**Kick-off: 550 W cabled power supply for a 1U rack server**

Our server customer needs a fixed, cabled mains supply for its four-drive 1U machine. We expect 100,000 a year.

**Output:** 550 W continuous, nearly all at 12 V (45 A at most), with up to 10 A at 5 V, 3 A at 3.3 V and 1 A of 12 V standby. It rides through a 16 ms mains gap at full load.

**Input:** 100 to 240 V AC through an IEC 60320 C14 inlet at the server's rear. Cords push and pull with up to 50 N.

**Bay:** 42 mm clear height, 120 mm wide. Overall length is 310 mm at most, cables excepted. Two M3 screws come through the bay's left wall, seen from the rear, 42 and 210 mm from the supply's rear face and 12 mm above its base. They reach up to 6 mm inside.

**Connections:** 24-pin motherboard and 8-pin processor plugs (4.2 mm pitch), four SFF-8482 drives, whose data lines run to one SFF-8087 port, and a slimline optical drive.

**Cooling:** the supply moves its own air, taken from inside the server at up to 40 °C and blown out at the rear, no more than 20 K warmer.

**Handling:** 1.5 kg at most with cables. A 100 N pull on the cables must not reach their electrical joints. A technician swaps the supply with a screwdriver and leaves the drive cabling in the server.

**Safety:** IEC 62368-1. A 12 mm test finger reaches nothing live and no moving blade. Earth pin to case is 0.1 ohm at most.

We have press, assembly and test lines. Outside firms nearby do casting, machining, welding, moulding, extrusion, film cutting, circuit boards, winding and cable work.

**Design reasoning**

Positions are in mm from the case's rear, left, bottom corner: x to the right, y into the server, z up.

**1. What the brief comes down to**

- Heat: I estimate 70 W of loss at full load from 100 V. The catalogue losses of the bridge, power devices and wound parts make 45 W of it; rectifiers, small converters and fan make the rest. Air at 40 °C weighs 1.13 kg/m³, so a 20 K rise needs 70 / (1.13 × 1000 × 20) = 3.1 l/s. I design for 15 K, which is 4.1 l/s.
- Mains current: 620 W / 100 V = 6.2 A, inside the inlet's 10 A. Its peak is 8.8 A, so the boost choke is specified at 9 A.
- Mechanical loads: 100 N outward on the harness, and 50 N either way on the inlet.

**2. A 40 mm fan in a 42 mm bay**

A 40 mm fan is the largest standard size that fits. Inside a case of the full 42 mm, 0.8 mm sheet leaves 40.4 mm, so the fan fits but the case has no play in the bay. I make the case 40 mm high and hang the fan outside its inner end. There it needs no sheet above or below it, and it leaves the case's whole length to the board.

The fan is 28 mm deep and rated at 23 CFM, or 10.9 l/s in free air, against the 4.1 needed. Beside it the harness leaves through a bushing. The inlet and a honeycomb vent share the rear wall.

The vent has 152 hexagons, 3.1 mm across at 3.9 mm pitch. That is (3.1/3.9)² = 63% open, and 1,265 mm² in all, so 4.1 l/s leaves at about 3.2 m/s.

**3. A case without welds**

A welded box with a lid would be stiff, but it adds an operation and burns off the zinc at every seam. I use two bent pieces of 0.8 mm galvanised steel, a tray and a cover. In 1.2 mm sheet the pair would weigh about 0.25 kg more and take the supply past 1.5 kg.

The tray's end walls are joined to it only at the floor. Bare, the fan wall would carry the harness pull on its foot: 100 N × 25 mm over 100 × 0.8² / 6 = 10.7 mm³ gives about 235 N/mm², near the yield of this soft sheet. So the cover holds the end walls:

- A tab and an ear lie 0.1 mm outside the fan wall.
- At the inlet end two screws hold the tray's flange, and a tongue bent down 0.2 mm behind the flange backs it against a cord being pushed in.
- Two hooks enter slots in the tray's low right wall as the cover slides 2.5 mm to the left. That side then needs no screws.

Four M3 screws close the case. Drawn collars give them 1.8 mm of thread.

**4. Power parts under a low roof**

The mains is rectified and boosted to about 390 V. A resonant half bridge with a 16:1 transformer turns that into 390 / 2 / 16 = 12.2 V. Small converters make 5 V and 3.3 V from it, which saves further transformer windings.

The bulk capacitor is 470 µF. A 16 ms gap at about 590 W takes 9.4 J and leaves it at 335 V, or 319 V if the capacitor is 20% low. The resonant stage must hold 12 V down to there. The can is 25 × 60 mm. Upright it would not fit the 32 mm between board and cover insulator, so it lies down.

The boost and resonant controllers sit on an upright 48 × 30 mm card, which takes a strip about 8 mm wide from the main board.

**5. Getting the heat into the air**

Bolting the devices to the case would save the heat sinks, but it would couple their switching noise into the earthed steel. I use two extruded aluminium sinks on the board, with fins along the air stream. The boost sink takes 19.5 W and the resonant one 6 W.

Silicone pads 0.5 mm thick insulate the devices. At 1.5 W/mK, a pad under a 15.9 × 21 mm device adds 1 K/W, or 7 K at the boost MOSFET's 7 W.

Air would take the easy lane past the capacitor. A film guide closes the boost sink's fin tips and puts a wing across that lane.

**6. Keeping 390 V off the steel**

Lead tips end 2.8 mm above the floor, and the tallest live parts 1.6 mm below the cover. Polycarbonate film 0.5 mm thick lines both. The floor sheet folds up beside the control card, whose pins end 3.8 mm from the tray's right wall.

The inlet's earth lead has its own M3.5 stud and toothed washer, in a notch of the board.

**7. Forty wires through one hole**

The harness leaves the case as 40 wires of 18 AWG. If the motherboard plug alone took all 45 A, its eight 12 V wires would carry 5.6 A each, so the plug's contacts must be rated for 6 A or more.

A plain grommet would protect the wires but not grip them. The bushing has a cradle inside the wall, where a 4.8 mm tie clamps the bundle. The pull is meant to go from tie to bushing to wall and spare the solder joints. A 100 N pull on samples must show that no inner wire slips under the tie; if one does, the cradle needs ribs or a second tie.

The drive cabling joins through an 8-pin in-line plug. Unlatching it leaves the drive, data and optical leads in the server.

**8. How each family is made**

- Tray and cover: progressive dies, which 100,000 a year pays for. They ask for one thickness, an inside bend radius of 0.8 mm and relief cuts at the corners. Burrs face inward.
- Films, pads and label: steel-rule dies, with one hot fold at most.
- Heat sinks: one extruded section, sawn to 64 and 38 mm, drilled and tapped.
- Bushing: injection moulded in flame-retardant nylon, with draft and two slides.
- Boards: 1.6 mm FR4, four layers, reflowed and then wave soldered.
- Bought: fan, guard, inlet, plugs, wound parts, semiconductors, standoffs, screws and ties.

**9. Order of assembly**

1. Screw the power devices to their sinks over the pads. Solder sinks, card and large parts to the board, then stick on the air guide.
2. Solder in the harness, with its bushing already on.
3. Clinch nine standoffs and the earth stud into the tray. Lay the floor sheet and screw the board down.
4. Snap in the inlet, plug in its leads and screw down its earth lug.
5. Drop the bushing into its notch. Fit fan and guard with four long screws and plug the fan in.
6. Draw the relief tie tight.
7. Stick the insulator inside the cover. Lower the cover, slide it 2.5 mm and drive its four screws.
8. Test insulation, earth bond and outputs, then label.

**10. Check against the brief**

| Target | Verdict |
|---|---|
| 550 W on the stated rails, 100 to 240 V | To be tested; the mains side rests on hand sums |
| 16 ms gap | To be tested; needs 12 V held down to 319 V on the capacitor |
| Height 42 | Met: 40.4, at the top of the fan |
| Width 120 | Met: 106 |
| Length 310 | Met: 277, from inlet face to fan screw heads |
| Bay screws | Met: tapped collars at both places; a 6 mm reach ends at least 4 mm short of the board's edge |
| Connections | Met: every plug listed is on the harness |
| Air 20 K warmer at most | To be tested; the fan's flow against the case's resistance is not known |
| 1.5 kg | Met by estimate: 1.3 kg with wires |
| 100 N on cables, 50 N on inlet | To be tested |
| Swap with a screwdriver, drive cabling left in place | Met: two bay screws and latched plugs |
| Test finger | Met: the vent's holes are 3.1 mm and the guard's widest opening is 10.6 mm; a fingertip may brush the hub there, but no blade |
| Earth 0.1 ohm | To be tested |
| IEC 62368-1 | To be tested, with a high-voltage test |

Trade-offs and open points:

- The cover holds the fan wall only against an outward pull. An inward push is stopped only at the wall's two ends, by the edges of the tray's side walls 0.2 mm behind it, so its middle can bend. This stays open: the bend under the push that IEC 62368-1 asks for must be worked out before release, and if it nears live parts the cover needs a second tab, inside the wall.
- The broken outer edges need rolling or coining in the die, because the sheets are too limp to tumble.
- Start-up order and ripple depend on component tolerances. They must be tried on first samples.

design.py (build123d, millimetres) builds the pieces and their assembly, and ends with product, the parts list, where each made piece names the folder of its shop programs. Its other words: bodies: what moves as one, the first standing still; joins: how the copies of a body hold; joints: a tree, each at 0 in the pose drawn; cables: drawn only; order: each copy with the way it comes from, and how far; show: about six seconds of the product at work; part_of: the larger machine; in_place: wound, tied or threaded where it sits; yearly: how many are made in a year; spec: the ratings, loads, sizes and flows of such a product; tools: tool points with their payload. Part 1 of 2:

FILE: design.py
"""550 W cabled 1U server power supply: inlet and vent at y = 0, fan and harness at y = LONG."""
import itertools
import math

from build123d import *


# Case
T, R = 0.8, 0.8  # sheet, inside bend radius
BEND, RELIEF, SEAM = R + T, 0.8, 0.2
EDGE_BREAK = 0.2  # on the cut edges that a hand meets
WIDE, TOP_WIDE, LONG, HIGH = 106, 104, 240, 40
WALL_HIGH = HIGH - T
STEP_Z, STEP_ANGLE = 28, 60
STEP_DROP = (WIDE - TOP_WIDE) / math.tan(math.radians(STEP_ANGLE))
TRAY_WIDE, SKIRT_Z = WIDE - T, 1
LOW_WALL, FLANGE = 25, 9.5
CARRIER_GAPS, CARRIER_WIDE = (70, 170), 12  # where the die's strip holds the floor
COVER_SCREWS = [(8, 5), (82, 5), (5.4, 134), (5.4, 215)]
CSK_D, CSK_DEEP, CSK_PROUD = 6, 0.5, 0.2
M3, COLLAR_HIGH = 3, 1  # all the collar that this sheet gives: 1.8 of thread
TONGUE_X, TONGUE_WIDE, TONGUE_STEP, TONGUE_SHEAR = 48.5, 24, 6, 0.05
TONGUE_Z, TONGUE_ROOT = 36.5, TONGUE_STEP + BEND  # its tip, inside the case
HOOKS, HOOK_WIDE, HOOK_Z, HOOK_TIP, HOOK_TRAVEL = (30, 218), 20, 3.7, 103, 2.5
HOOK_SLOT = (HOOK_WIDE + 1, T + 0.4)
TAB_X, TAB_WIDE, TAB_Z, TAB_PLAY = 17, 8, 35, 0.1
EAR_Z, EAR_TIP = (30.3, 37.3), 97
FIXINGS, FIXING_Z = (42, 210), 12  # for the bay's M3 screws, 6 deep at most
VENT_X, VENT_COLUMNS, VENT_ROWS, VENT_PITCH, VENT_AF = 39.5, 19, 8, 3.9, 3.1
VENT_Z = 4.8
VENTS = [(VENT_X + c * VENT_PITCH * math.cos(math.radians(30)), VENT_Z + (r + (c + 1) % 2 / 2) * VENT_PITCH)
         for c in range(VENT_COLUMNS) for r in range(VENT_ROWS)]
LABEL_AT, LABEL, LABEL_NOTCH, LABEL_R, LABEL_T = (52, 124), (44, 169), 6, 1, 0.1

# Inlet, IEC 60320 C14
INLET_X, INLET_Z, INLET_FACE, INLET_PROUD = 20.8, 20.5, (31.5, 23), 4
INLET_BODY, INLET_DEEP, INLET_CUTOUT = (27, 19.6), 16, (27.3, 19.9)
RECESS, RECESS_DEEP, RECESS_CORNER = (24.25, 16.3), 18, 4.5
BLADE, BLADE_LONG, EARTH_LONG, BLADE_TAIL = (2, 4), 12, 15, 7
BLADES = {"live": (7, 2), "neutral": (-7, 2), "earth": (0, -2)}

# Fan, 40 x 28 with holes on a 32 square
FAN, FAN_DEEP, FAN_PITCH, FAN_BORE, FAN_HUB, FAN_X, FAN_Z = 40, 28, 32, 38, 21, 68, 20.4
FAN_SCREWS = [(FAN_X + i * FAN_PITCH / 2, FAN_Z + j * FAN_PITCH / 2) for i in (-1, 1) for j in (-1, 1)]
FAN_OPENING, FAN_OPENING_HIGH, GUARD_WIRE = 36, 33, 1.4

# Cable bushing
BUSH_X, BUSH_Z, BUSH_BORE, BUSH_NECK, BUSH_D, BUSH_LIP, BUSH_PLAY = 36, 26.5, 16, 19, 23, 1.5, 0.25
BUSH_GROOVE, BUSH_DRAFT = T + 0.3, 0.7
BUSH_END = BUSH_GROOVE / 2 + BUSH_LIP
# Strain relief: a heavy tie draws the bundle into the bushing's cradle, and lies between its lip and a rib
BUNDLE_D, RELIEF_WIDE, TIE_T, TIE_PLAY, CRADLE_RIB = 15, 4.8, 1, 0.2, 1.5

# Boards and what stands on them
BOARD_X, BOARD_Y, BOARD_NOTCH, BOARD_Z, BOARD_T = (11, 101), (11, 232), (29, 39), 5, 1.6
ON_BOARD, BOARD_HOLE, LEAD_PLAY, LEAD_LONG = BOARD_Z + BOARD_T, 3.5, 0.3, BOARD_T + 1.4
BOARD_SCREWS = [(96, 16), (34, 35), (16, 45), (96, 59), (34, 124), (96, 146), (16, 227), (96, 227), (62.5, 201)]
STANDOFF_D, CLINCH, WASHER_T, LOCK_STACK = 5.4, 0.1, 0.5, 1.3
EARTH_AT, EARTH_THREAD, EARTH_D, LUG_T, LUG_BARREL, LUG_LONG = (22, 30), 3.5, 7.2, 0.8, 1.7, 12
STUDS = [*[(at, STANDOFF_D) for at in BOARD_SCREWS], (EARTH_AT, EARTH_D)]
LINER_T, LINER_R, LINER_X, LINER_Y = 0.5, 1, (10, 102.6), (10, 232)
LINER_HIGH = WALL_HIGH - T - LINER_T - 1  # its flap ends 1 under the cover's insulator
LINER_HOLES = [(at, d + 1) for at, d in STUDS]
TOP_LINER_AT, TOP_LINER, TOP_LINER_R = (56.3, 121), (92, 220), 3
SINK_FACE, SINK_LIFT, SPINE, FIN_LONG, FIN_T, FIN_PITCH, FINS = 61, 2, 5, 15, 1.2, 4.6, 7
SINK_HIGH, SINK_SCREW = (FINS - 1) * FIN_PITCH + FIN_T, 4.5 * FIN_PITCH + FIN_T / 2
PIN_D, PIN_HOLE, PIN_DEEP, PIN_TAIL, PIN_IN = 2.3, 2.2, 5, 1.5, 7
PAD_OVER, PAD_R, PAD_T, PAD_HOLE = 0.5, 1, 0.5, 3.2
DEVICES = {"D1": 72, "Q1": 95, "D2": 113, "Q2": 134, "Q3": 153}
SINKS = {"boost": (58, 122), "resonant": (124.5, 162.5)}
SINK_PINS = [(SINK_FACE - SPINE / 2, y) for y0, y1 in SINKS.values() for y in (y0 + PIN_IN, y1 - PIN_IN)]
GUIDE_X, GUIDE_LONG, GUIDE_WING = SINK_FACE - SPINE - FIN_LONG - LINER_T, 61, 29.5
TO247, TO247_LEADS, GBU_T = (5, 15.9, 21), [(2.7, -5.45), (2.7, 0), (2.7, 5.45)], 3.5
CHOKE_LEADS = [(-5, -7.5), (5, -7.5), (5, 7.5), (-5, 7.5)]
CARD_X, CARD_Y, CARD, CARD_LIFT, HEADER_REACH, HEADER_UP, HEADER_PITCH = 98, 115, (48, 30), 1, 2.5, 4, 2.54
HEADER = [(n - 8) * HEADER_PITCH for n in range(15) if n != 12]  # one pin left out before the high side
CARD_NETS = "MAINS HOT PGND RETURN BOOST_GATE BULK_SENSE VCC PGND LINE FEEDBACK LOW_GATE TANK_SENSE HIGH_GATE BRIDGE"
BULK_D, BULK_LONG = 25, 60
# Reference: centre, lead diameter, leads about the centre
LEADED = {
    "L1": ((76.5, 23.5), 1.0, CHOKE_LEADS),
    "L2": ((75, 48.5), 1.0, CHOKE_LEADS),
    "L3": ((84, 79), 1.0, [(-5, -7), (-5, 7)]),
    "C1": ((23.5, 115.5), 1.2, [(5, 0), (-5, 0)]),
    "T1": ((84.5, 170), 2.0, [(-8.5, -14), (3.5, -14), *[(x, 14) for x in (-13, -9, -4.2, 0, 4.2, 9, 13)]]),
    "T2": ((30, 170), 0.8, [(-7.5, -7.5), (-2.5, -7.5), (3.5, -7.5), (7.5, -7.5), (-5, 7.5), (5, 7.5)]),
    "D1": ((SINK_FACE + PAD_T, DEVICES["D1"]), 1.2, [(2.2, (n - 1.5) * 5.08) for n in range(4)]),
    "D2": ((SINK_FACE + PAD_T, DEVICES["D2"]), 1.2, TO247_LEADS[::2]),
    **{ref: ((SINK_FACE + PAD_T, DEVICES[ref]), 1.2, TO247_LEADS) for ref in ("Q1", "Q2", "Q3")},
    "J1": ((42, 25), 1.4, [(-3.96, 0), (3.96, 0)]),
    "J5": ((53, 228), 0.7, [((n - 1.5) * HEADER_PITCH, 0) for n in range(4)]),
    "J6": ((CARD_X - HEADER_REACH, CARD_Y), 0.7, [(0, y) for y in HEADER]),
}
WIRE_D, WIRE_HOLE, WIRE_PITCH = 1.9, 1.5, 3.4  # 18 AWG
CONNECTORS, HEADER_BASE, PLUG_HIGH = {"J1": (12, 6), "J5": (10.5, 4)}, 3, 10.5  # of the inlet's leads and the fan's
SENSOR_PADS, SENSOR_HOLE = [(69.5, 74), (69.5, 76.5)], 0.9
FILTER_CHOKES = ("L1", "L2")
LOCKED = {"Board screw": (M3, 6), "Device screw": (M3, 12), "Fan screw": (M3, 35), "Earth screw": (EARTH_THREAD, 6)}
MAIN_WIRES = ["+12V"] * 8 + ["GND"] * 8 + ["PS_ON", "PWR_OK", "+3V3", "+3V3", "+5V", "+5V", "GND", "+12VSB"]
CPU_WIRES = ["GND", "+12V"] * 4  # EPS12V: +12 V in the row beside the latch
DRIVE_RAILS = ["+12V", "GND", "+5V", "GND"]
DRIVE_WIRES = [net for net in DRIVE_RAILS for _ in range(2)]


def pad_field(x, y, count, across):
    return [(x + n // across * WIRE_PITCH, y + n % across * WIRE_PITCH) for n in range(count)]


MAIN_PADS, CPU_PADS, DRIVE_PADS = pad_field(28, 208, 24, 4), pad_field(20, 208, 8, 4), pad_field(31.4, 224, 8, 2)

# Plugs: origin on the wire face, nose toward -z; contacts left out
POWER_PITCH, INLINE_PITCH = 4.2, 3.0
MAIN_PLUG = Location((-10, 359, 19.7), (60, 35, 40))
CPU_PLUG = Location((-87, 307, 20.4), (-35, 15, 125))
INLINE_PLUG = Location((-103, 227.5, 10), (156, 72, 57))
INLINE_LONG, INLINE_EAR, INLINE_COLLAR = 29.5, (2, 4), (1, 9)  # ear and collar: how far they stand out, and their length
DRIVE_PLUGS = [Location((-197.5, 256, 30.5), (138, 2, -171)), Location((-150, 128.5, 25.5), (26, 33, -20)),
               Location((-99.5, 109.5, 19), (22, -32, 118)), Location((-161, 36, 24.5), (32, 32, 60))]
DRIVE_BODY, DRIVE_NOSE, DRIVE_GUIDE, DRIVE_NOSE_Y = (48, 16, 6.5), (37, 5, 8), (2.5, 3.5, 10.5), 3.5
DRIVE_POWER_X, DRIVE_DATA_X = (17, 12.5, 8, 3.5), (-12, -14)
BAR_Z, BAR_D, BAR_LONG, BAR_POST = 4.2, 6, 26, (4, 7, 7.5)
PULL_WIDE, PULL_FILM, PULL_LOOP, PULL_NECK, PULL_LONG = 25.5, 0.2, 3.6, 9, 21  # the loop's radius; neck and tail's end from the bar
PULL_ANGLES = (18, 142, 150, 80)
OPTICAL_PLUG, OPTICAL_BODY, OPTICAL_NOSE = Location((-124.5, 66, 12), (138, -40, -74)), (11, 5.2, 10.5), (10, 3.4, 7)
DATA_PLUG, DATA_BODY, DATA_NOSE, DATA_HEAD = Location((-48, 109.5, 14), (-85, -24, 147)), (18, 6.6, 18), (16, 6.6, 11.5), (11.5, 8)

LOW = (Align.CENTER, Align.CENTER, Align.MIN)
HANG = (Align.CENTER, Align.CENTER, Align.MAX)


def across(y):
    """The upright plane at y, with x to the right and z up; it faces the inlet's side."""
    return Plane.XZ.offset(-y)


def block(xs, ys, zs, mode=Mode.ADD):
    """A box between two values of x, y and z."""
    return add(Solid.make_box(xs[1] - xs[0], ys[1] - ys[0], zs[1] - zs[0], Plane((xs[0], ys[0], zs[0]))), mode=mode)


def about(middle, size):
    return middle - size / 2, middle + size / 2


def folded(plane, long, *middle, t=T, r=R):
    """A length of bent sheet, from the corners of its middle line."""
    with BuildPart() as sheet:
        with BuildSketch(plane):
            with BuildLine():
                FilletPolyline(*middle, radius=r + t / 2)
            trace(line_width=t)
        extrude(amount=long, dir=plane.z_dir)
    return sheet.part


def rims(sheet):
    """The long edges of a sheet's cut faces, which a hand meets."""
    cuts = [f for f in sheet.faces().filter_by(GeomType.PLANE) if f.area < T * f.outer_wire().length / 2]
    return [e for f in cuts for e in f.edges().filter_by(GeomType.LINE) if e.length > 5]


def collar(plane):
    """A drawn collar, tapped M3, on the sheet's inner face."""
    add(Solid.make_cylinder((M3 + T) / 2, COLLAR_HIGH, plane))
    add(Solid.make_cylinder(M3 / 2, COLLAR_HIGH + T, plane.offset(-T)), mode=Mode.SUBTRACT)


# The outline that both end walls share, as x and z
END_FOOT = BEND + RELIEF
END_WALL = [(END_FOOT, BEND), (TRAY_WIDE - END_FOOT, BEND), (TRAY_WIDE - END_FOOT, END_FOOT), (TRAY_WIDE - SEAM, END_FOOT),
            (TRAY_WIDE - SEAM, STEP_Z - STEP_DROP), (TOP_WIDE - T - SEAM, STEP_Z - STEP_DROP)]
END_RIGHT, SIDE_START, FLANGE_START = END_WALL[-1][0], T + SEAM, FLANGE + 1
TONGUE_GAP = (TONGUE_X - TONGUE_WIDE / 2 - 0.5, TONGUE_X + TONGUE_WIDE / 2 + HOOK_TRAVEL + 0.5)
# The fan wall is cut back under the bends of the cover's tab and ear
BEND_ROOM = [((TAB_X - TAB_WIDE / 2 - 0.5, BUSH_X), (WALL_HIGH - R, HIGH)), ((END_RIGHT - R, WIDE), (EAR_Z[0] - 0.5, HIGH))]


def end_wall(top):
    return [*END_WALL, (END_RIGHT, top), (0, top), (0, END_FOOT), (END_FOOT, END_FOOT)]


def make_tray():
    m, shoulder = T / 2, WALL_HIGH - BEND
    with BuildPart() as tray:
        # Floor, side walls and left flange
        add(folded(across(LONG - SIDE_START), LONG - 2 * SIDE_START,
                   (FLANGE, WALL_HIGH - m), (m, WALL_HIGH - m), (m, m), (TRAY_WIDE - m, m), (TRAY_WIDE - m, LOW_WALL)))
        block((0, FLANGE), (0, FLANGE_START), (shoulder - RELIEF, HIGH), Mode.SUBTRACT)
        for ys in (0, END_FOOT), (LONG - END_FOOT, LONG):
            block((0, WIDE), ys, (0, END_FOOT), Mode.SUBTRACT)
        for y in CARRIER_GAPS:
            block((TRAY_WIDE - END_FOOT, WIDE), about(y, CARRIER_WIDE), (0, HIGH), Mode.SUBTRACT)
        # End walls and front flange
        foot = Plane.YZ.offset(END_FOOT), TRAY_WIDE - 2 * END_FOOT
        add(folded(*foot, (END_FOOT, m), (m, m), (m, END_FOOT)))
        add(folded(*foot, (LONG - END_FOOT, m), (LONG - m, m), (LONG - m, END_FOOT)))
        add(folded(Plane.YZ, END_RIGHT, (m, shoulder - T), (m, WALL_HIGH - m), (FLANGE, WALL_HIGH - m)))
        block(TONGUE_GAP, (TONGUE_STEP - SEAM, FLANGE), (shoulder, HIGH), Mode.SUBTRACT)
        with BuildSketch(across(T)):
            Polygon(*end_wall(shoulder), align=None)
        extrude(amount=T)
        with BuildSketch(across(LONG)):
            Polygon(*end_wall(WALL_HIGH), align=None)
            with Locations((BUSH_X, HIGH + BUSH_PLAY)):
                SlotCenterToCenter(2 * (HIGH - BUSH_Z), BUSH_NECK + 2 * BUSH_PLAY, rotation=90, mode=Mode.SUBTRACT)
        extrude(amount=T)
        for xs, zs in BEND_ROOM:
            block(xs, (LONG - T, LONG), zs, Mode.SUBTRACT)
        chamfer(rims(tray), EDGE_BREAK)
        # Slots for the cover's hooks, and the fan's opening
        for y in HOOKS:
            block((HOOK_TIP, WIDE), about(y, HOOK_SLOT[0]), about(HOOK_Z + T / 2, HOOK_SLOT[1]), Mode.SUBTRACT)
        with BuildSketch(across(LONG)), Locations((FAN_X, FAN_Z)):
            Circle(FAN_OPENING / 2)
            Rectangle(FAN, FAN_OPENING_HIGH, mode=Mode.INTERSECT)
        extrude(amount=T, mode=Mode.SUBTRACT)
        # Tapped collars, and holes for the standoffs
        for x, y in COVER_SCREWS:
            collar(Plane((x, y, WALL_HIGH - T), z_dir=(0, 0, -1)))
        for x, z in FAN_SCREWS:
            collar(Plane((x, LONG - T, z), z_dir=(0, -1, 0)))
        for y in FIXINGS:
            collar(Plane((T, y, FIXING_Z), z_dir=(1, 0, 0)))
        for at, d in STUDS:
            with Locations(at):
                Cylinder(d / 2, T, align=LOW, mode=Mode.SUBTRACT)
        # The inlet's window and the honeycomb vent
        with BuildSketch(across(T)):
            with Locations((INLET_X, INLET_Z)):
                Rectangle(*INLET_CUTOUT)
            with Locations(*VENTS):
                RegularPolygon(VENT_AF / 2, 6, major_radius=False)
        extrude(amount=T, mode=Mode.SUBTRACT)
    return tray.part


TAB_ROOT, HOOK_ROOT = LONG + TAB_PLAY - R, HOOK_Z + BEND


def make_cover():
    m = T / 2
    with BuildPart() as cover:
        add(folded(across(LONG), LONG, (0, HIGH - m), (TOP_WIDE - m, HIGH - m), (TOP_WIDE - m, STEP_Z + STEP_DROP / 2),
                   (WIDE - m, STEP_Z - STEP_DROP / 2), (WIDE - m, SKIRT_Z)))
        # Hooks that enter the tray's low wall
        for y in HOOKS:
            block((TRAY_WIDE, WIDE), about(y, HOOK_WIDE + 2 * RELIEF), (0, HOOK_ROOT + RELIEF), Mode.SUBTRACT)
            add(folded(across(y + HOOK_WIDE / 2), HOOK_WIDE, (WIDE - m, HOOK_ROOT + RELIEF), (WIDE - m, HOOK_Z + m), (HOOK_TIP, HOOK_Z + m)))
        # Tab and ear that hold the fan wall against a pull on the harness or the fan
        behind = LONG + TAB_PLAY + m
        block(about(TAB_X, TAB_WIDE + 2 * RELIEF), (TAB_ROOT - RELIEF, LONG), (WALL_HIGH, HIGH), Mode.SUBTRACT)
        add(folded(Plane.YZ.offset(TAB_X - TAB_WIDE / 2), TAB_WIDE, (TAB_ROOT - RELIEF, HIGH - m), (behind, HIGH - m), (behind, TAB_Z)))
        block((TOP_WIDE - T, TOP_WIDE), (TAB_ROOT - RELIEF, LONG), (EAR_Z[0] - RELIEF, EAR_Z[1] + RELIEF), Mode.SUBTRACT)
        add(folded(Plane.XY.offset(EAR_Z[0]), EAR_Z[1] - EAR_Z[0], (TOP_WIDE - m, TAB_ROOT - RELIEF), (TOP_WIDE - m, behind), (EAR_TIP, behind)))
        # Step at the front edge: a tongue, sheared at its sides and pressed down, backs the tray's flange, which is the step's flat floor
        block(about(TONGUE_X, TONGUE_WIDE + 2 * TONGUE_SHEAR), (0, TONGUE_ROOT + SEAM), (WALL_HIGH, HIGH), Mode.SUBTRACT)
        add(folded(Plane.YZ.offset(TONGUE_X - TONGUE_WIDE / 2), TONGUE_WIDE, (TONGUE_ROOT + SEAM, HIGH - m), (TONGUE_STEP + m, HIGH - m), (TONGUE_STEP + m, TONGUE_Z)))
        chamfer(rims(cover), EDGE_BREAK)
        with Locations(*[(x, y, HIGH) for x, y in COVER_SCREWS]):
            CounterSinkHole(CSK_D / 2 - CSK_DEEP, CSK_D / 2, T, 90)
    return cover.part


def make_label():
    with BuildPart() as label:
        with BuildSketch() as outline:
            Rectangle(*LABEL)
            with Locations((LABEL[0] / 2, LABEL[1] / 2)):
                Rectangle(2 * LABEL_NOTCH, 2 * LABEL_NOTCH, mode=Mode.SUBTRACT)
            fillet(outline.vertices(), LABEL_R)
        extrude(amount=LABEL_T)
    return label.part


def make_liner():
    with BuildPart() as liner:
        m = LINER_T / 2
        add(folded(across(LINER_Y[1]), LINER_Y[1] - LINER_Y[0], (LINER_X[0], m), (LINER_X[1] - m, m), (LINER_X[1] - m, LINER_HIGH), t=LINER_T, r=LINER_R))
        for at, d in LINER_HOLES:
            with Locations(at):
                Cylinder(d / 2, LINER_T, align=LOW, mode=Mode.SUBTRACT)
    return liner.part


def make_top_liner():
    with BuildPart() as liner:
        with BuildSketch():
            RectangleRounded(*TOP_LINER, TOP_LINER_R)
        extrude(amount=LINER_T)
    return liner.part


def make_air_guide():
    """Its side sticks to the boost sink's fin tips and closes their channels; its wing turns the air into them."""
    m = LINER_T / 2
    return folded(across(SINK_HIGH), SINK_HIGH, (0, m), (GUIDE_LONG - m, m), (GUIDE_LONG - m, -GUIDE_WING), t=LINER_T, r=LINER_R)

def make_bushing():
    """Axis z, outer lip at +z; its square top closes the notch and keys it. The lips have draft from y = 0."""
    top, middle = WALL_HIGH - BUSH_PLAY - BUSH_Z, (BUSH_GROOVE + BUSH_LIP) / 2
    lean = top * math.tan(math.radians(BUSH_DRAFT))
    with BuildPart() as bushing:
        Cylinder(BUSH_D / 2, 2 * middle + BUSH_LIP)
        with BuildSketch() as square:
            Trapezoid(BUSH_D, top, 90 - BUSH_DRAFT, align=(Align.CENTER, Align.MIN))
            fillet(square.vertices().group_by(Axis.Y)[-1], 1)
        extrude(amount=middle + BUSH_LIP / 2)
        with BuildSketch(Plane.YZ), Locations((0, middle), (0, -middle)):
            h = BUSH_LIP / 2
            Polygon((0, h), (-top, h - lean), (-top, lean - h), (0, -h), (top, lean - h), (top, h - lean), align=None)
        extrude(amount=BUSH_D, both=True, mode=Mode.INTERSECT)
        Cylinder(BUSH_NECK / 2, 2 * middle)
        with BuildSketch(Plane.ZX):
            Rectangle(BUSH_GROOVE + 0.8, BUSH_NECK - lean)
        extrude(amount=top, taper=BUSH_DRAFT)
        with BuildSketch(Plane.XZ):
            Rectangle(BUSH_BORE / 2 + 1, 2 * middle + BUSH_LIP + 0.2, align=(Align.MIN, Align.CENTER))
            with Locations((BUSH_BORE / 2, 0)):
                RectangleRounded(4, 2 * middle + BUSH_LIP + 0.2, 0.9, align=(Align.MIN, Align.CENTER), mode=Mode.SUBTRACT)
        revolve(axis=Axis.Z, mode=Mode.SUBTRACT)
        with BuildSketch(Plane.XZ):  # cradle and rib
            bore, neck, rib = BUSH_BORE / 2, BUSH_NECK / 2, -BUSH_END - RELIEF_WIDE - 2 * TIE_PLAY
            end = rib - BUSH_LIP
            Polygon((bore, 0), (bore + 0.2, end + 0.6), (bore + 0.8, end), (neck + CRADLE_RIB, end + 0.2), (neck + CRADLE_RIB, rib - 0.2), (neck, rib), (neck, 0), align=None)
        revolve(axis=-Axis.Z, revolution_arc=180)
    return bushing.part


def leads_of(ref):
    (x, y), _, leads = LEADED[ref]
    return [(x + dx, y + dy) for dx, dy in leads]


def corners(xs, ys):
    return [(xs[0], ys[0]), (xs[1], ys[0]), (xs[1], ys[1]), (xs[0], ys[1])]


BOARD_OUTLINE = [(BOARD_X[0], BOARD_NOTCH[1]), BOARD_NOTCH, (BOARD_NOTCH[0], BOARD_Y[0]), *corners(BOARD_X, BOARD_Y)[1:]]
CARD_OUTLINE, BOARD_R = corners(about(0, CARD[0]), (0, CARD[1])), 1
CARD_PINS = [(-y, HEADER_UP - CARD_LIFT) for y in HEADER]


def bare_board(points, holes, refs=()):
    with BuildPart() as board:
        with BuildSketch() as outline:
            Polygon(*points, align=None)
            fillet(outline.vertices(), BOARD_R)
            for d, places in holes + [(LEADED[ref][1] + LEAD_PLAY, leads_of(ref)) for ref in refs]:
                with Locations(*places):
                    Circle(d / 2, mode=Mode.SUBTRACT)
        extrude(amount=BOARD_T)
    return board.part


def make_main_board():
    holes = [(BOARD_HOLE, BOARD_SCREWS), (PIN_TAIL + LEAD_PLAY, SINK_PINS), (SENSOR_HOLE, SENSOR_PADS), (WIRE_HOLE, MAIN_PADS + CPU_PADS + DRIVE_PADS)]
    return bare_board(BOARD_OUTLINE, holes, LEADED)


def make_control_card():
    return bare_board(CARD_OUTLINE, [(LEADED["J6"][1] + LEAD_PLAY, CARD_PINS)])


def sink_section():
    """The device face is x = 0, the fins point to -x."""
    with BuildSketch() as section:
        Rectangle(SPINE, SINK_HIGH, align=(Align.MAX, Align.MIN))
        with Locations(*[(0, n * FIN_PITCH) for n in range(FINS)]):
            Rectangle(SPINE + FIN_LONG, FIN_T, align=(Align.MAX, Align.MIN))
        fillet(section.vertices(), 0.5)
    return section.sketch


def sink_holes(which):
    """Length, and the places of the device screws and the solder pins from the front end."""
    y0, y1 = SINKS[which]
    return y1 - y0, [y - y0 for y in DEVICES.values() if y0 < y < y1], [PIN_IN, y1 - y0 - PIN_IN]


def heat_sink(which):
    long, screws, pins = sink_holes(which)
    section = sink_section()
    with BuildPart() as sink:
        with BuildSketch(across(long)):
            add(section)
        extrude(amount=long)
        with Locations(*[Plane((0, y, SINK_SCREW), z_dir=(1, 0, 0)) for y in screws]):
            Hole(M3 / 2, SPINE + 1)
        with Locations(*[(-SPINE / 2, y, 0) for y in pins]):
            Cylinder(PIN_HOLE / 2, PIN_DEEP + 1, align=LOW, mode=Mode.SUBTRACT)
    return sink.part


def make_boost_sink():
    return heat_sink("boost")


def make_resonant_sink():
    return heat_sink("resonant")


def thermal_pad(which):
    """It covers the sink's whole face, behind the devices' leads too."""
    long, screws, _ = sink_holes(which)
    with BuildPart() as pad:
        with BuildSketch():
            with Locations((long / 2, SINK_HIGH / 2)):
                RectangleRounded(long + 2 * PAD_OVER, SINK_HIGH + 2 * PAD_OVER, PAD_R)
            with Locations(*[(x, SINK_SCREW) for x in screws]):
                Circle(PAD_HOLE / 2, mode=Mode.SUBTRACT)
        extrude(amount=PAD_T)
    return pad.part


def make_boost_pad():
    return thermal_pad("boost")


def make_resonant_pad():
    return thermal_pad("resonant")


# Bought parts

def cross_recess(top, wide, deep):
    for turn in (0, 90):
        add(Solid.make_wedge(wide, deep, wide / 4, 0.3 * wide, 0, 0.7 * wide, wide / 4).moved(
            Location((0, 0, top), (0, 0, turn)) * Rot(-90, 0, 0) * Pos(-wide / 2, 0, -wide / 8)), mode=Mode.SUBTRACT)


def make_pan_screw(d, long):
    head, high = {3: (5.6, 2.4), 3.5: (7, 2.6)}[d]
    with BuildPart() as screw:
        Cylinder(head / 2, high, align=LOW)
        fillet(screw.edges().sort_by(Axis.Z)[-1], high / 2)
        Cylinder(d / 2, long, align=HANG)
        cross_recess(high, d, d / 2)
    return screw.part


def locked_screw(d, long):
    """With a captive plain and spring washer; the plain washer bears on z = 0."""
    with BuildPart() as screw:
        Cylinder(d / 2 + 2, WASHER_T, align=LOW)
        Cylinder(d, LOCK_STACK, align=LOW)
        with Locations((0, 0, LOCK_STACK)):
            add(make_pan_screw(d, long))
    return screw.part


def make_cover_screw():
    with BuildPart() as screw:
        Cylinder(3, 0.7, align=HANG)
        chamfer(screw.edges().sort_by(Axis.Z)[0], 0.5)
        Cylinder(M3 / 2, 5, align=HANG)
        cross_recess(0, 3, 1.4)
    return screw.part


def clinch_standoff(thread_d, barrel):
    """Its toothed foot cuts into the sheet."""
    with BuildPart() as standoff:
        Cylinder(barrel / 2, BOARD_Z, align=LOW)
        Cylinder((barrel + CLINCH) / 2, T, align=LOW)
        Hole(thread_d / 2)
    return standoff.part


def make_lock_washer():
    with BuildPart() as washer:
        Cylinder(3.5, WASHER_T, align=LOW)
        Hole(1.85)
        with PolarLocations(3.5, 8):
            Box(1.8, 1, WASHER_T, align=LOW, mode=Mode.SUBTRACT)
    return washer.part


def make_lug(screw):
    with BuildPart() as lug:
        Cylinder(3.5, LUG_T, align=LOW)
        Hole(screw / 2 + 0.1)
        block((-8, -3), about(0, 3), (0, LUG_T))
        with Locations((3 - LUG_LONG, 0, LUG_BARREL)):
            Cylinder(LUG_BARREL, 6, rotation=(0, 90, 0))
    return lug.part


def make_inlet():
    w, h, floor = RECESS[0] / 2, RECESS[1] / 2, RECESS_DEEP - INLET_PROUD
    with BuildPart() as inlet:
        with BuildSketch(across(0)):
            RectangleRounded(*INLET_FACE, 1.5)
        extrude(amount=INLET_PROUD)
        chamfer(inlet.edges().group_by(Axis.Y)[0], 0.4)
        block(about(0, INLET_BODY[0]), (0, INLET_DEEP), about(0, INLET_BODY[1]))
        with BuildSketch(Plane.YZ):  # snap barbs
            for s in (1, -1):
                with Locations((T, s * INLET_BODY[1] / 2)):
                    Polygon(*[(0, 0), (6, 0), (0, s * 0.6)][::s], align=None)
        extrude(amount=4, both=True)
        with BuildSketch(across(floor)) as recess:
            Polygon((w, h), (-w, h), (-w, RECESS_CORNER - h), (RECESS_CORNER - w, -h), (w - RECESS_CORNER, -h), (w, RECESS_CORNER - h), align=None)
            fillet(recess.vertices(), 1)
        extrude(amount=RECESS_DEEP, mode=Mode.SUBTRACT)
        for x, z in BLADES.values():
            block(about(x, BLADE[0]), (floor, INLET_DEEP), about(z, BLADE[1]), Mode.SUBTRACT)
    return inlet.part


def make_blade(long):
    with BuildPart() as blade:
        block(about(0, BLADE[0]), (RECESS_DEEP - INLET_PROUD - long, INLET_DEEP), about(0, BLADE[1]))
        chamfer(blade.edges().group_by(Axis.Y)[0], 0.6)
        block(about(0, 0.8), (INLET_DEEP, INLET_DEEP + BLADE_TAIL), about(0, BLADE[1]))
    return blade.part


def make_fan_frame():
    """Axis z, blowing toward z = 0."""
    with BuildPart() as frame:
        with BuildSketch():
            RectangleRounded(FAN, FAN, 3.5)
        extrude(amount=FAN_DEEP)
        with BuildSketch(Plane.XY.offset(2.5)):  # grooves beside the screw tubes
            Rectangle(FAN, FAN)
            Circle(FAN / 2 + 2, mode=Mode.SUBTRACT)
            with GridLocations(FAN_PITCH, FAN_PITCH, 2, 2):
                Circle(3.3, mode=Mode.SUBTRACT)
        extrude(amount=FAN_DEEP - 5, mode=Mode.SUBTRACT)
        Hole(FAN_BORE / 2)
        with GridLocations(FAN_PITCH, FAN_PITCH, 2, 2):
            Hole(1.75)
        Cylinder(FAN_HUB / 2, 6, align=LOW)
        for turn in (45, 135):
            Box(FAN, 1.2, 5, align=LOW, rotation=(0, 0, turn))
        Cylinder(4.5, 22, align=LOW)
        with Locations((0, 0, 22)):
            Hole(1.53, 19)
    return frame.part


def make_fan_rotor():
    with BuildPart() as rotor:
        with Locations((0, 0, 7)):
            Cylinder(FAN_HUB / 2, 19.5, align=LOW)
            fillet(rotor.edges().sort_by(Axis.Z)[-1], 2)
            Cylinder(FAN_HUB / 2 - 2, 15.1, align=LOW, mode=Mode.SUBTRACT)
        with Locations((0, 0, 4)):
            Cylinder(1.5, 20, align=LOW)
        with PolarLocations(13.8, 5), Locations((0, 0, 16)):  # flat blades
            Box(9.5, 1, 17, rotation=(-35, 0, 0))
        Cylinder(FAN_BORE / 2 - 0.6, FAN_DEEP, align=LOW, mode=Mode.INTERSECT)
    return rotor.part


def make_fan_guard():
    with BuildPart() as guard:
        with BuildSketch():
            for d in (34, 23, 12):
                Circle((d + GUARD_WIRE) / 2)
                Circle((d - GUARD_WIRE) / 2, mode=Mode.SUBTRACT)
            with PolarLocations(13.5, 4, 45):
                Rectangle(15, GUARD_WIRE)
            with GridLocations(FAN_PITCH, FAN_PITCH, 2, 2):
                Circle(1.8 + GUARD_WIRE)
                Circle(1.8, mode=Mode.SUBTRACT)
        extrude(amount=GUARD_WIRE)
    return guard.part


def leads(ref, high):
    """A part's leads, from under the board up into its body."""
    for x, y in LEADED[ref][2]:
        add(Solid.make_cylinder(LEADED[ref][1] / 2, LEAD_LONG + high, Plane((x, y, -LEAD_LONG))))


def ring_choke(ref, outer, bore, wide):
    with BuildPart() as choke:
        with BuildSketch(Plane.YZ), Locations((0, outer / 2 + 1)):
            Circle(outer / 2)
            Circle(bore / 2, mode=Mode.SUBTRACT)
        extrude(amount=wide / 2, both=True)
        fillet(choke.edges().filter_by(GeomType.CIRCLE), 3)
        Box(14, outer - 4, 2, align=LOW)
        leads(ref, 1)
    return choke.part


def transformer(ref, base, core, coil):
    with BuildPart() as part:
        Box(*base, align=LOW)
        with Locations((0, 0, base[2])):
            Box(*core, align=LOW)
        with BuildSketch(across(0)), Locations((0, base[2] + core[2] / 2)):
            RectangleRounded(coil, core[2] - 2, coil / 4)
        extrude(amount=base[1] / 2 - 1, both=True)
        leads(ref, 1)
    return part.part


def make_bulk_capacitor():
    with BuildPart() as can:
        with Locations((0, -3.5 - BULK_LONG / 2, BULK_D / 2)):
            Cylinder(BULK_D / 2, BULK_LONG, rotation=(90, 0, 0))
        fillet(can.edges().filter_by(GeomType.CIRCLE), 1.5)
        leads("C1", BULK_D / 2 + 0.6)
        for x, _ in LEADED["C1"][2]:
            block(about(x, 1.6), (-4, 0.8), about(BULK_D / 2, 1.6))
    return can.part


def power_device(ref, size, hole_down):
    """Its back is x = 0."""
    screw = SINK_LIFT + SINK_SCREW
    with BuildPart() as device:
        with Locations((size[0] / 2, 0, screw + hole_down)):
            Box(*size, align=HANG)
        with Locations(Plane((0, 0, screw), z_dir=(1, 0, 0))):
            Hole(1.8)
        leads(ref, 10)
    return device.part


def make_sink_pin():
    with BuildPart() as pin:
        Cylinder(1.6, SINK_LIFT, align=LOW)
        Cylinder(PIN_D / 2, SINK_LIFT + PIN_DEEP, align=LOW)
        Cylinder(PIN_TAIL / 2, LEAD_LONG, align=HANG)
    return pin.part


def make_header():
    with BuildPart() as header:
        block((-1.3, HEADER_REACH), (HEADER[0] - HEADER_PITCH / 2, HEADER[-1] + HEADER_PITCH / 2), (0, HEADER_UP + 1.3))
        leads("J6", 1)
        with Locations(*[Plane((HEADER_REACH, y, HEADER_UP), z_dir=(1, 0, 0)) for y in HEADER]):
            Cylinder(LEADED["J6"][1] / 2, LEAD_LONG - 0.4, align=LOW)
    return header.part


def wire_header(ref):
    """Upright posts, and a wall whose barb locks the plug."""
    wide, thick = CONNECTORS[ref]
    with BuildPart() as header:
        Box(wide, thick, HEADER_BASE, align=LOW)
        with BuildSketch(Plane.YZ), Locations((thick / 2, 0)):
            Polygon((0, 0), (1, 0), (1, 11), (0.2, 11), (-0.5, 9.5), (-0.5, 9), (0, 9), align=None)
        extrude(amount=wide / 2 - 1.5, both=True)
        leads(ref, 10)
    return header.part


def wire_plug(ref):
    wide, thick = CONNECTORS[ref]
    top = HEADER_BASE + PLUG_HIGH
    with BuildPart() as plug:
        block(about(0, wide), about(0, thick), (HEADER_BASE, top))
        block(about(0, wide), about(thick / 2, 1.2), (9, top), Mode.SUBTRACT)
        with Locations(*[(x, y, HEADER_BASE) for x, y in LEADED[ref][2]]):
            Cylinder(LEADED[ref][1] / 2, 8, align=LOW, mode=Mode.SUBTRACT)
    return plug.part


def cavities(count, pitch):
    return [((n // 2 - (count - 2) / 4) * pitch, (n % 2 - 0.5) * pitch) for n in range(count)]


def plug_body(count, pitch):
    return (count / 2 + 0.3) * pitch, 2.3 * pitch, 2.4 * pitch


def power_plug(count, pitch):
    """Two rows of crimped contacts in towers, with a thumb latch. Mini-Fit keying: half of the towers are chamfered on the side away from the latch."""
    wide, thick, long = plug_body(count, pitch)
    h, key = (pitch - 0.5) / 2, pitch / 4
    with BuildPart() as plug:
        Box(wide, thick, long, align=HANG)
        with BuildSketch(Plane.XY.offset(-long)):
            for n, at in enumerate(cavities(count, pitch)):
                with Locations(at):
                    if n % 8 in (1, 2, 4, 7):
                        Polygon((h, h), (-h, h), (-h, key - h), (key - h, -h), (h - key, -h), (h, key - h), align=None)
                    else:
                        Rectangle(2 * h, 2 * h)
                    Rectangle(pitch / 2, pitch / 2, mode=Mode.SUBTRACT)
        extrude(amount=-2.3 * pitch)
        with Locations(*cavities(count, pitch)):
            Box(pitch - 0.8, pitch - 0.8, 2, align=HANG, mode=Mode.SUBTRACT)
        with BuildSketch(Plane.YZ), Locations((thick / 2, -long)):
            Polygon((0, 1), (1.8, 1), (1.8, -5), (1, -5), (1, -5.6), (2, -7), (2.8, -7), (2.8, 2), (3.8, long), (2.8, long), (1.8, 2.5), (0, 2.5), align=None)
        extrude(amount=pitch * 0.6, both=True)
    return plug.part


def make_motherboard_plug():
    """With a cheek at each end, and a pull bar over the wires."""
    wide, thick, long = plug_body(len(MAIN_WIRES), POWER_PITCH)
    with BuildPart() as plug:
        with BuildSketch(Plane.YZ.offset(wide / 2)):
            Polygon((-thick / 2, -long), (thick / 2, -long), (thick / 2, 2), (-3, 13), (-9, 13), (-9, 5), (-thick / 2, 0), align=None)
        extrude(amount=1.5)
        mirror(about=Plane.YZ)
        block(about(0, wide), (-6, -3), (11, 13))
        add(power_plug(len(MAIN_WIRES), POWER_PITCH))
    return plug.part


def make_inline_plug():
    """With a flared finger ear at each end of its wire face."""
    wide, thick, _ = plug_body(len(DRIVE_WIRES), INLINE_PITCH)
    out, long = INLINE_EAR
    with BuildPart() as plug:
        with BuildSketch(Plane.XZ), Locations((wide / 2, 0)):
            Polygon((0, -long), (out, -0.4), (out, 0.6), (out - 1, 0.6), (0, 0), align=None)
        extrude(amount=thick / 2, both=True)
        mirror(about=Plane.YZ)
        add(power_plug(len(DRIVE_WIRES), INLINE_PITCH))
    return plug.part


def make_inline_socket():
    """In the plug's frame, as mated; a ramp for the plug's latch, and a collar at its wire end."""
    wide, thick, long = plug_body(len(DRIVE_WIRES), INLINE_PITCH)
    with BuildPart() as socket:
        block(about(0, wide + 0.6), about(0, thick + 0.6), (-INLINE_LONG, -long))
        block(about(0, wide + 0.6), about(0, thick + 2 * INLINE_COLLAR[0]), (-INLINE_LONG, INLINE_COLLAR[1] - INLINE_LONG))
        with Locations(*cavities(len(DRIVE_WIRES), INLINE_PITCH)):
            with Locations((0, 0, -long)):
                Box(INLINE_PITCH - 0.4, INLINE_PITCH - 0.4, long, align=HANG, mode=Mode.SUBTRACT)
            with Locations((0, 0, -INLINE_LONG)):
                Box(INLINE_PITCH - 0.8, INLINE_PITCH - 0.8, 2, align=LOW, mode=Mode.SUBTRACT)
        with BuildSketch(Plane.YZ), Locations((thick / 2, -long)):
            Polygon((0, -4.9), (1.5, -4.9), (1.5, -4), (0, -1.5), align=None)
        extrude(amount=1.5, both=True)
    return socket.part


def make_drive_plug():
    """SFF-8482, right-angled: power passes through it at +x, data leaves at -x. A bar on two posts carries the pull tab."""
    with BuildPart() as plug:
        Box(*DRIVE_BODY, align=HANG)
        fillet(plug.edges().filter_by(Axis.Z), 1)
        with Locations(*[(s * x, y) for s in (1, -1) for x, y in ((21.5, DRIVE_NOSE_Y), (16.5, -3))]):
            Hole(0.7, 2)
        with Locations((0, DRIVE_NOSE_Y, -DRIVE_BODY[2])):
            Box(*DRIVE_NOSE, align=HANG)
            with GridLocations(DRIVE_NOSE[0] + DRIVE_GUIDE[0], 1, 2, 1):
                Box(*DRIVE_GUIDE, align=HANG)
            with Locations((0, 0, -2.5)):
                Box(34, 1.4, 6, align=HANG, mode=Mode.SUBTRACT)
        chamfer(plug.edges().group_by(Axis.Z)[0], 0.8)
        with Locations((0, DRIVE_NOSE_Y)), GridLocations(BAR_LONG + BAR_POST[0], 1, 2, 1):
            Box(*BAR_POST, align=LOW)
        fillet(plug.edges().filter_by(Axis.X).group_by(Axis.Z)[-1], 2.5)
        with Locations((0, DRIVE_NOSE_Y, BAR_Z)):
            Cylinder(BAR_D / 2, BAR_LONG, rotation=(0, 90, 0))
    return plug.part


def make_pull_tab():
    """A strip of film, looped round the bar (the x axis); its two ends are stuck together as a flat tail along y."""
    lean = math.acos((PULL_LOOP - PULL_FILM) / PULL_NECK)
    with BuildPart() as tab:
        with BuildSketch(Plane.YZ):
            with Locations((PULL_NECK, 0)):
                Rectangle(PULL_LONG - PULL_NECK, 2 * PULL_FILM, align=(Align.MIN, Align.CENTER))
            for r, mode in (PULL_LOOP, Mode.ADD), (PULL_LOOP - PULL_FILM, Mode.SUBTRACT):
                y, z, neck = r * math.cos(lean), r * math.sin(lean), (r / math.cos(lean), 0)
                with BuildLine():
                    ThreePointArc((y, z), (-r, 0), (y, -z))
                    Polyline((y, -z), neck, (y, z))
                make_face(mode=mode)
        extrude(amount=PULL_WIDE / 2, both=True)
        fillet(tab.edges().filter_by(Axis.Z).group_by(Axis.Y)[-1], 1)
    return tab.part


def make_data_plug():
    """SFF-8087, right-angled: a flat body, a long nose with the paddle card between two lips, and a head that turns the cable to +y."""
    (wide, thick, long), tip = DATA_BODY, -DATA_BODY[2] - DATA_NOSE[2]
    with BuildPart() as plug:
        Box(*DATA_BODY, align=HANG)
        block(about(0, wide), (0, DATA_HEAD[0]), (-DATA_HEAD[1], 0))
        fillet(plug.edges().filter_by(Axis.Y).group_by(Axis.Z)[-1], 1.2)
        with Locations((0, 0, -long)):
            Box(*DATA_NOSE, align=HANG)
        block(about(0, wide), about(0, thick - 2.4), (tip, tip + 7), Mode.SUBTRACT)
        block(about(0, 13.4), about(0, 1), (tip + 0.5, tip + 7))
        with BuildSketch(Plane.YZ), Locations((-thick / 2, -long)):  # thumb latch
            Polygon((0, 0), (0, 2), (-1.2, 12), (-1.7, 12), (-0.7, 0), (-0.7, -4), (-1.4, -4), (0, -7), align=None)
        extrude(amount=5, both=True)
    return plug.part


def make_optical_plug():
    """Slimline SATA power: a crimp housing, and a thinner nose with an L-shaped slot."""
    tip = -OPTICAL_BODY[2] - OPTICAL_NOSE[2]
    with BuildPart() as plug:
        Box(*OPTICAL_BODY, align=HANG)
        with Locations((0, 0, -OPTICAL_BODY[2])):
            Box(*OPTICAL_NOSE, align=HANG)
        chamfer(plug.edges().filter_by(Axis.Z), 0.3)
        block(about(0, 8), (-0.9, 0.3), (tip, tip + 5), Mode.SUBTRACT)
        block((3, 4), (0, 1), (tip, tip + 5), Mode.SUBTRACT)
        with GridLocations(4, 1, 2, 1):
            Hole(1.1, 2)
    return plug.part


def make_tie(d, wide=2.5):
    with BuildPart() as tie:
        Cylinder(d / 2 + TIE_T, wide)
        with Locations((d / 2 + 2, 0)):
            Box(3.5, wide + 2, wide + 1.5)
        Hole(d / 2)
    return tie.part


def make_relief_tie():
    """Round the bushing's cradle below, and over the bundle above."""
    neck, crown = BUSH_NECK / 2, BUNDLE_D - BUSH_BORE / 2
    with BuildPart() as tie:
        with BuildSketch():
            for out, mode in (TIE_T, Mode.ADD), (0, Mode.SUBTRACT):
                with BuildLine():
                    CenterArc((0, 0), neck + out, 180, 180)
                    ThreePointArc((neck + out, 0), (0, crown + out), (-neck - out, 0))
                make_face(mode=mode)
        extrude(amount=-RELIEF_WIDE)
        with Locations((0, crown + 2, 0)):
            Box(RELIEF_WIDE + 2, 3.5, RELIEF_WIDE + 1.5, align=HANG)
    return tie.part


# Harness

YELLOW, BLACK, RED, PALE = "#e0b820 plastic", "black plastic", "#c8283c plastic", "#dcdcd8 plastic"
BROWN, BLUE, TAPE = "#6b3e26 plastic", "#2050b0 plastic", "black rubber"

COLOURS = {"+12V": YELLOW, "GND": BLACK, "+5V": RED, "+3V3": "#e8602c plastic", "+12VSB": "#5a2a82 plastic",
           "PS_ON": "#2f7a32 plastic", "PWR_OK": "grey plastic"}
THROAT = [(BUSH_X, y, BUSH_Z - (BUSH_BORE - BUNDLE_D) / 2) for y in (LONG - 10, LONG + 3)]  # the output wires pass the bushing as one bundle
MAIN_WAY = [(39, 251, 28), (36, 263, 28), (34, 280, 28), (33, 299, 27), (28, 319, 25)]
CPU_WAY = [(28, 251, 27), (25, 263, 25), (19, 299, 16), (14, 340, 6), (10, 375, 5), (-8, 396, 5), (-33, 393, 6), (-57, 362, 11), (-76, 329, 17),
           (-82, 319, 19)]
DRIVE_WAY = [(31, 250, 20), (22, 257, 17), (6, 258, 14), (-19, 251, 9), (-34, 246, 8), (-50, 238, 8), (-62, 235, 8)]
TWIST_WAY = [(-73, 227, 8), (-83, 227, 8), (-92, 231, 8)]
DATA_WAY = [(-235, 220, 32), (-231, 205, 30), (-217, 187, 25), (-205, 172, 20), (-171, 130, 10), (-146, 101, 6), (-139, 89, 7), (-147, 93, 14), (-164, 106, 26),
            (-175, 114, 38), (-167, 118, 46), (-135, 109, 50), (-100, 102, 46), (-77, 97, 42), (-60, 99, 33),
            (DATA_PLUG * Pos(0, DATA_HEAD[0] - 0.5, -DATA_HEAD[1] / 2)).position]
APEX, KNOT = (-231, 234, 36), (-180, 195, 16)
TO_FIRST = [(-147, 241, 23), (-165, 258, 23), (-187, 270, 21)]
TO_SECOND = [(-224, 244, 36), (-226, 224, 28), (-215, 206, 22), KNOT, (-153, 172, 14), (-139, 152, 15)]
TO_THIRD = [(-146, 236, 22), (-162, 242, 22), (-168, 232, 14), (-180, 225, 12), (-200, 234, 18), (-210, 231, 22), (-177, 198, 16), (-144, 172, 10), (-129, 148, 12),
            (-125, 134, 10)]
TO_FOURTH = [(-85, 121, 19), (-81, 112, 12), (-78, 99, 6), (-87, 83, 4), (-110, 74, 4), (-130, 62, 5), (-137, 52, 9)]
DATA_UP = [(-104, 142, 8), (-127, 164, 8), (-155, 183, 10), (-176, 193, 18), (-208, 217, 32)]
FROM_FOURTH = [(-153, 33, 6), (-145, 46, 4), (-129, 58, 3), (-107, 71, 3), (-84, 81, 3), (-76, 99, 4), (-85, 119, 6)]
OPTICAL_WAY = [(-173, 34, 40), (-170, 26, 45), (-157, 15, 47), (-147, 13, 39), (-142, 19, 25), (-134, 29, 16), (-130, 44, 10), (-130, 54, 8)]


def headings(points):
    """The direction of a smooth line at each of its points."""
    p = [Vector(*q) for q in points]
    steps = [(b - a).normalized() for a, b in zip(p, p[1:])]
    return list(zip(p, [(a + b).normalized() for a, b in zip(steps[:1] + steps, steps + steps[-1:])]))


def cable(d, finish, points, start=0, stop=None):
    return {"d": d, "finish": finish, "through": [["frame", list(p), list(way)] for p, way in headings(points)[start:stop]]}


def strand(way, n, twist=0):
    """The n-th wire's place in a round bundle that follows the way."""
    side, points = Vector(0.1, 0.1, 1), []
    for k, (p, ahead) in enumerate(headings(way)):
        side = (side - ahead * side.dot(ahead)).normalized()
        points.append(p + side.rotate(Axis((0, 0, 0), ahead), 137.5 * n + twist * k) * 0.55 * WIRE_D * math.sqrt(n + 0.5))
    return points


def on(place, *points):
    return [(place * Pos(*p)).position for p in points]


def from_pad(x, y, high=8):
    return [(x, y, ON_BOARD), (x, y, ON_BOARD + high)]


def into_header(ref):
    """For each contact of a plug on the board, its wire's last two points."""
    return [[(x, y, ON_BOARD + HEADER_BASE + PLUG_HIGH + up) for up in (3, -1)] for x, y in leads_of(ref)]


def into(plug, x, y, reach=5):
    return on(plug, (x, y, reach), (x, y, -2))


def drive_side(plug, x, side):
    """Out of one of a drive plug's long sides."""
    return on(DRIVE_PLUGS[plug], *[(x, side * (DRIVE_BODY[1] / 2 + out), -DRIVE_BODY[2] / 2) for out in (0, 3)])


def harness():
    wires, throat = [], (strand(THROAT, n) for n in itertools.count())
    for n, (net, pad, (x, y)) in enumerate(zip(MAIN_WIRES, MAIN_PADS, cavities(len(MAIN_WIRES), POWER_PITCH))):
        fan_out = on(MAIN_PLUG, (0.6 * x + 6, y - 9, 11))
        wires.append(cable(WIRE_D, COLOURS[net], from_pad(*pad) + next(throat) + strand(MAIN_WAY, n) + fan_out + into(MAIN_PLUG, x, y)))
    for n, (net, pad, at) in enumerate(zip(CPU_WIRES, CPU_PADS, cavities(len(CPU_WIRES), POWER_PITCH))):
        wires.append(cable(WIRE_D, COLOURS[net], from_pad(*pad) + next(throat) + strand(CPU_WAY, n) + into(CPU_PLUG, *at, 3)))
    for n, (net, pad, (x, y)) in enumerate(zip(DRIVE_WIRES, DRIVE_PADS, cavities(len(DRIVE_WIRES), INLINE_PITCH)[::-1])):
        wires.append(cable(WIRE_D, COLOURS[net], from_pad(*pad, 5) + next(throat) + strand(DRIVE_WAY, n) + strand(TWIST_WAY, n, 70) + into(INLINE_PLUG, x, y)))
        way, plug = ((TO_FIRST, 0), (TO_THIRD, 2))[n % 2]
        socket = on(INLINE_PLUG, (x, y, 2 - INLINE_LONG), (x, y, -INLINE_LONG - 4))
        wires.append(cable(WIRE_D, COLOURS[net], socket + strand(way, n // 2) + drive_side(plug, DRIVE_POWER_X[n // 2], 1)[::-1]))
    for n, (net, x) in enumerate(zip(DRIVE_RAILS, DRIVE_POWER_X)):  # on from the first drive to the second, and from the third to the fourth
        wires.append(cable(WIRE_D, COLOURS[net], drive_side(0, x, -1) + strand(TO_SECOND, n) + drive_side(1, x, 1)[::-1]))
        wires.append(cable(WIRE_D, COLOURS[net], drive_side(2, x, -1) + strand(TO_FOURTH, n) + drive_side(3, x, -1)[::-1]))
    # A pair of data lines from each drive to the data plug, taped where it leaves the drive's plug
    pairs = [(-1, [(-197, 244, 44), (-212, 238, 41)]), (-1, [*on(DRIVE_PLUGS[1], (-8, -10, -12), (1, -5, -17), (12, 4, -18)), (-142, 150, 12), (-156, 170, 13), KNOT, (-206, 215, 26)]),
             (-1, [(-80, 113, 16), *DATA_UP]), (-1, FROM_FOURTH + DATA_UP)]
    for n, (side, way) in enumerate(pairs):
        for k, x in enumerate(DRIVE_DATA_X):
            wires.append(cable(WIRE_D, PALE, drive_side(n, x, side) + strand([*way, APEX], k + 2 * (n == 3)) + strand(DATA_WAY, 2 * n + k)))
        wires.append(cable(5, TAPE, drive_side(n, sum(DRIVE_DATA_X) / 2, side) + way[:1]))
    for n, (net, x) in enumerate(zip(DRIVE_RAILS[2:], DRIVE_POWER_X[2:])):
        wires.append(cable(WIRE_D, COLOURS[net], drive_side(3, x, 1) + strand(OPTICAL_WAY, n) + into(OPTICAL_PLUG, 2 - 4 * n, 0, 3)))
    wires += [cable(5, TAPE, OPTICAL_WAY), cable(5.5, "grey plastic", OPTICAL_WAY, 5, 7)]
    wires += [cable(15, "#2a1c14 rubber", MAIN_WAY), cable(10, "#38320f rubber", CPU_WAY), cable(10, "#241c12 rubber", DRIVE_WAY),
              cable(9, "#46464a rubber", DATA_WAY), cable(10, TAPE, DATA_WAY, 0, 3), cable(10, TAPE, DATA_WAY, -3),
              cable(10, "white plastic", DATA_WAY, 5, 8)]
    # The fan's lead comes in through its opening: return, 12 V, locked-rotor signal and speed thermistor
    for n, (finish, end) in enumerate(zip((BLACK, RED, BLUE, PALE), into_header("J5"))):
        x, z = FAN_X - 11 + n, FAN_Z - 11 + n
        wires.append(cable(1.2, finish, [(x, LONG + 1, z), (x, LONG - 2, z), (x - 2, LONG - 7, 21), *end]))
    for n, pad in enumerate(SENSOR_PADS):
        barrel = on(SENSOR, *[(-LUG_LONG - out, n - 0.5, LUG_BARREL) for out in (-1, 2)])
        wires.append(cable(0.9, BLACK, barrel + from_pad(*pad, 3)[::-1]))
    # The inlet comes with its three leads hooked, soldered and sleeved, and with their plug and lug on
    tail = {name: [(INLET_X + x, INLET_DEEP + BLADE_TAIL + k, INLET_Z + z) for k in (0, 3)] for name, (x, z) in BLADES.items()}
    live, neutral = into_header("J1")
    wires += [cable(2.4, BROWN, tail["live"] + [(33, 28, 27)] + live),
              cable(2.4, BLUE, tail["neutral"] + [(24, 33, 29), (40, 30, 31)] + neutral),
              cable(2.4, "#6aa82a plastic", tail["earth"] + [(12, 29, 16), (5, 30, 11), (EARTH_AT[0] - LUG_LONG, EARTH_AT[1], BOARD_Z + WASHER_T + LUG_BARREL)])]
    return wires


def tie_at(way, n):
    p, ahead = headings(way)[n]
    return Plane(p, z_dir=ahead).location


TIES = {"Large tie": (15, [tie_at(MAIN_WAY, -1)]), "Tie": (10, [tie_at(CPU_WAY, -2), tie_at(DRIVE_WAY, -2)]),
        "Small tie": (6, [tie_at(TO_SECOND, 3), tie_at(TO_FOURTH, 2) * Rot(0, 0, 180), tie_at(TO_FOURTH, 5)])}


def at(ref):
    return Location((*LEADED[ref][0], ON_BOARD))


def on_sink(ref, x):
    return Location((SINK_FACE + x, DEVICES[ref], ON_BOARD + SINK_LIFT + SINK_SCREW), (90, 90, 0))


def along_sink(which, x):
    """Upright at x, from the sink's lower front corner."""
    return Location((x, SINKS[which][0], ON_BOARD + SINK_LIFT), (90, 90, 0))


SENSOR = on_sink("D1", PAD_T + GBU_T) * Rot(0, 0, 90)  # under the bridge's screw


def outside(x, z, y=LONG):
    return Location((x, y, z), (-90, 0, 180))


if __name__ == "__main__":
    inlet, fan = Location((INLET_X, 0, INLET_Z)), outside(FAN_X, FAN_Z)
    cover_screw, screws = make_cover_screw(), {name: locked_screw(*size) for name, size in LOCKED.items()}
    standoff, blade, pin = clinch_standoff(M3, STANDOFF_D), make_blade(BLADE_LONG), make_sink_pin()
    under_screw = {ref: PAD_T + (GBU_T + LUG_T if ref == "D1" else TO247[0]) for ref in DEVICES}
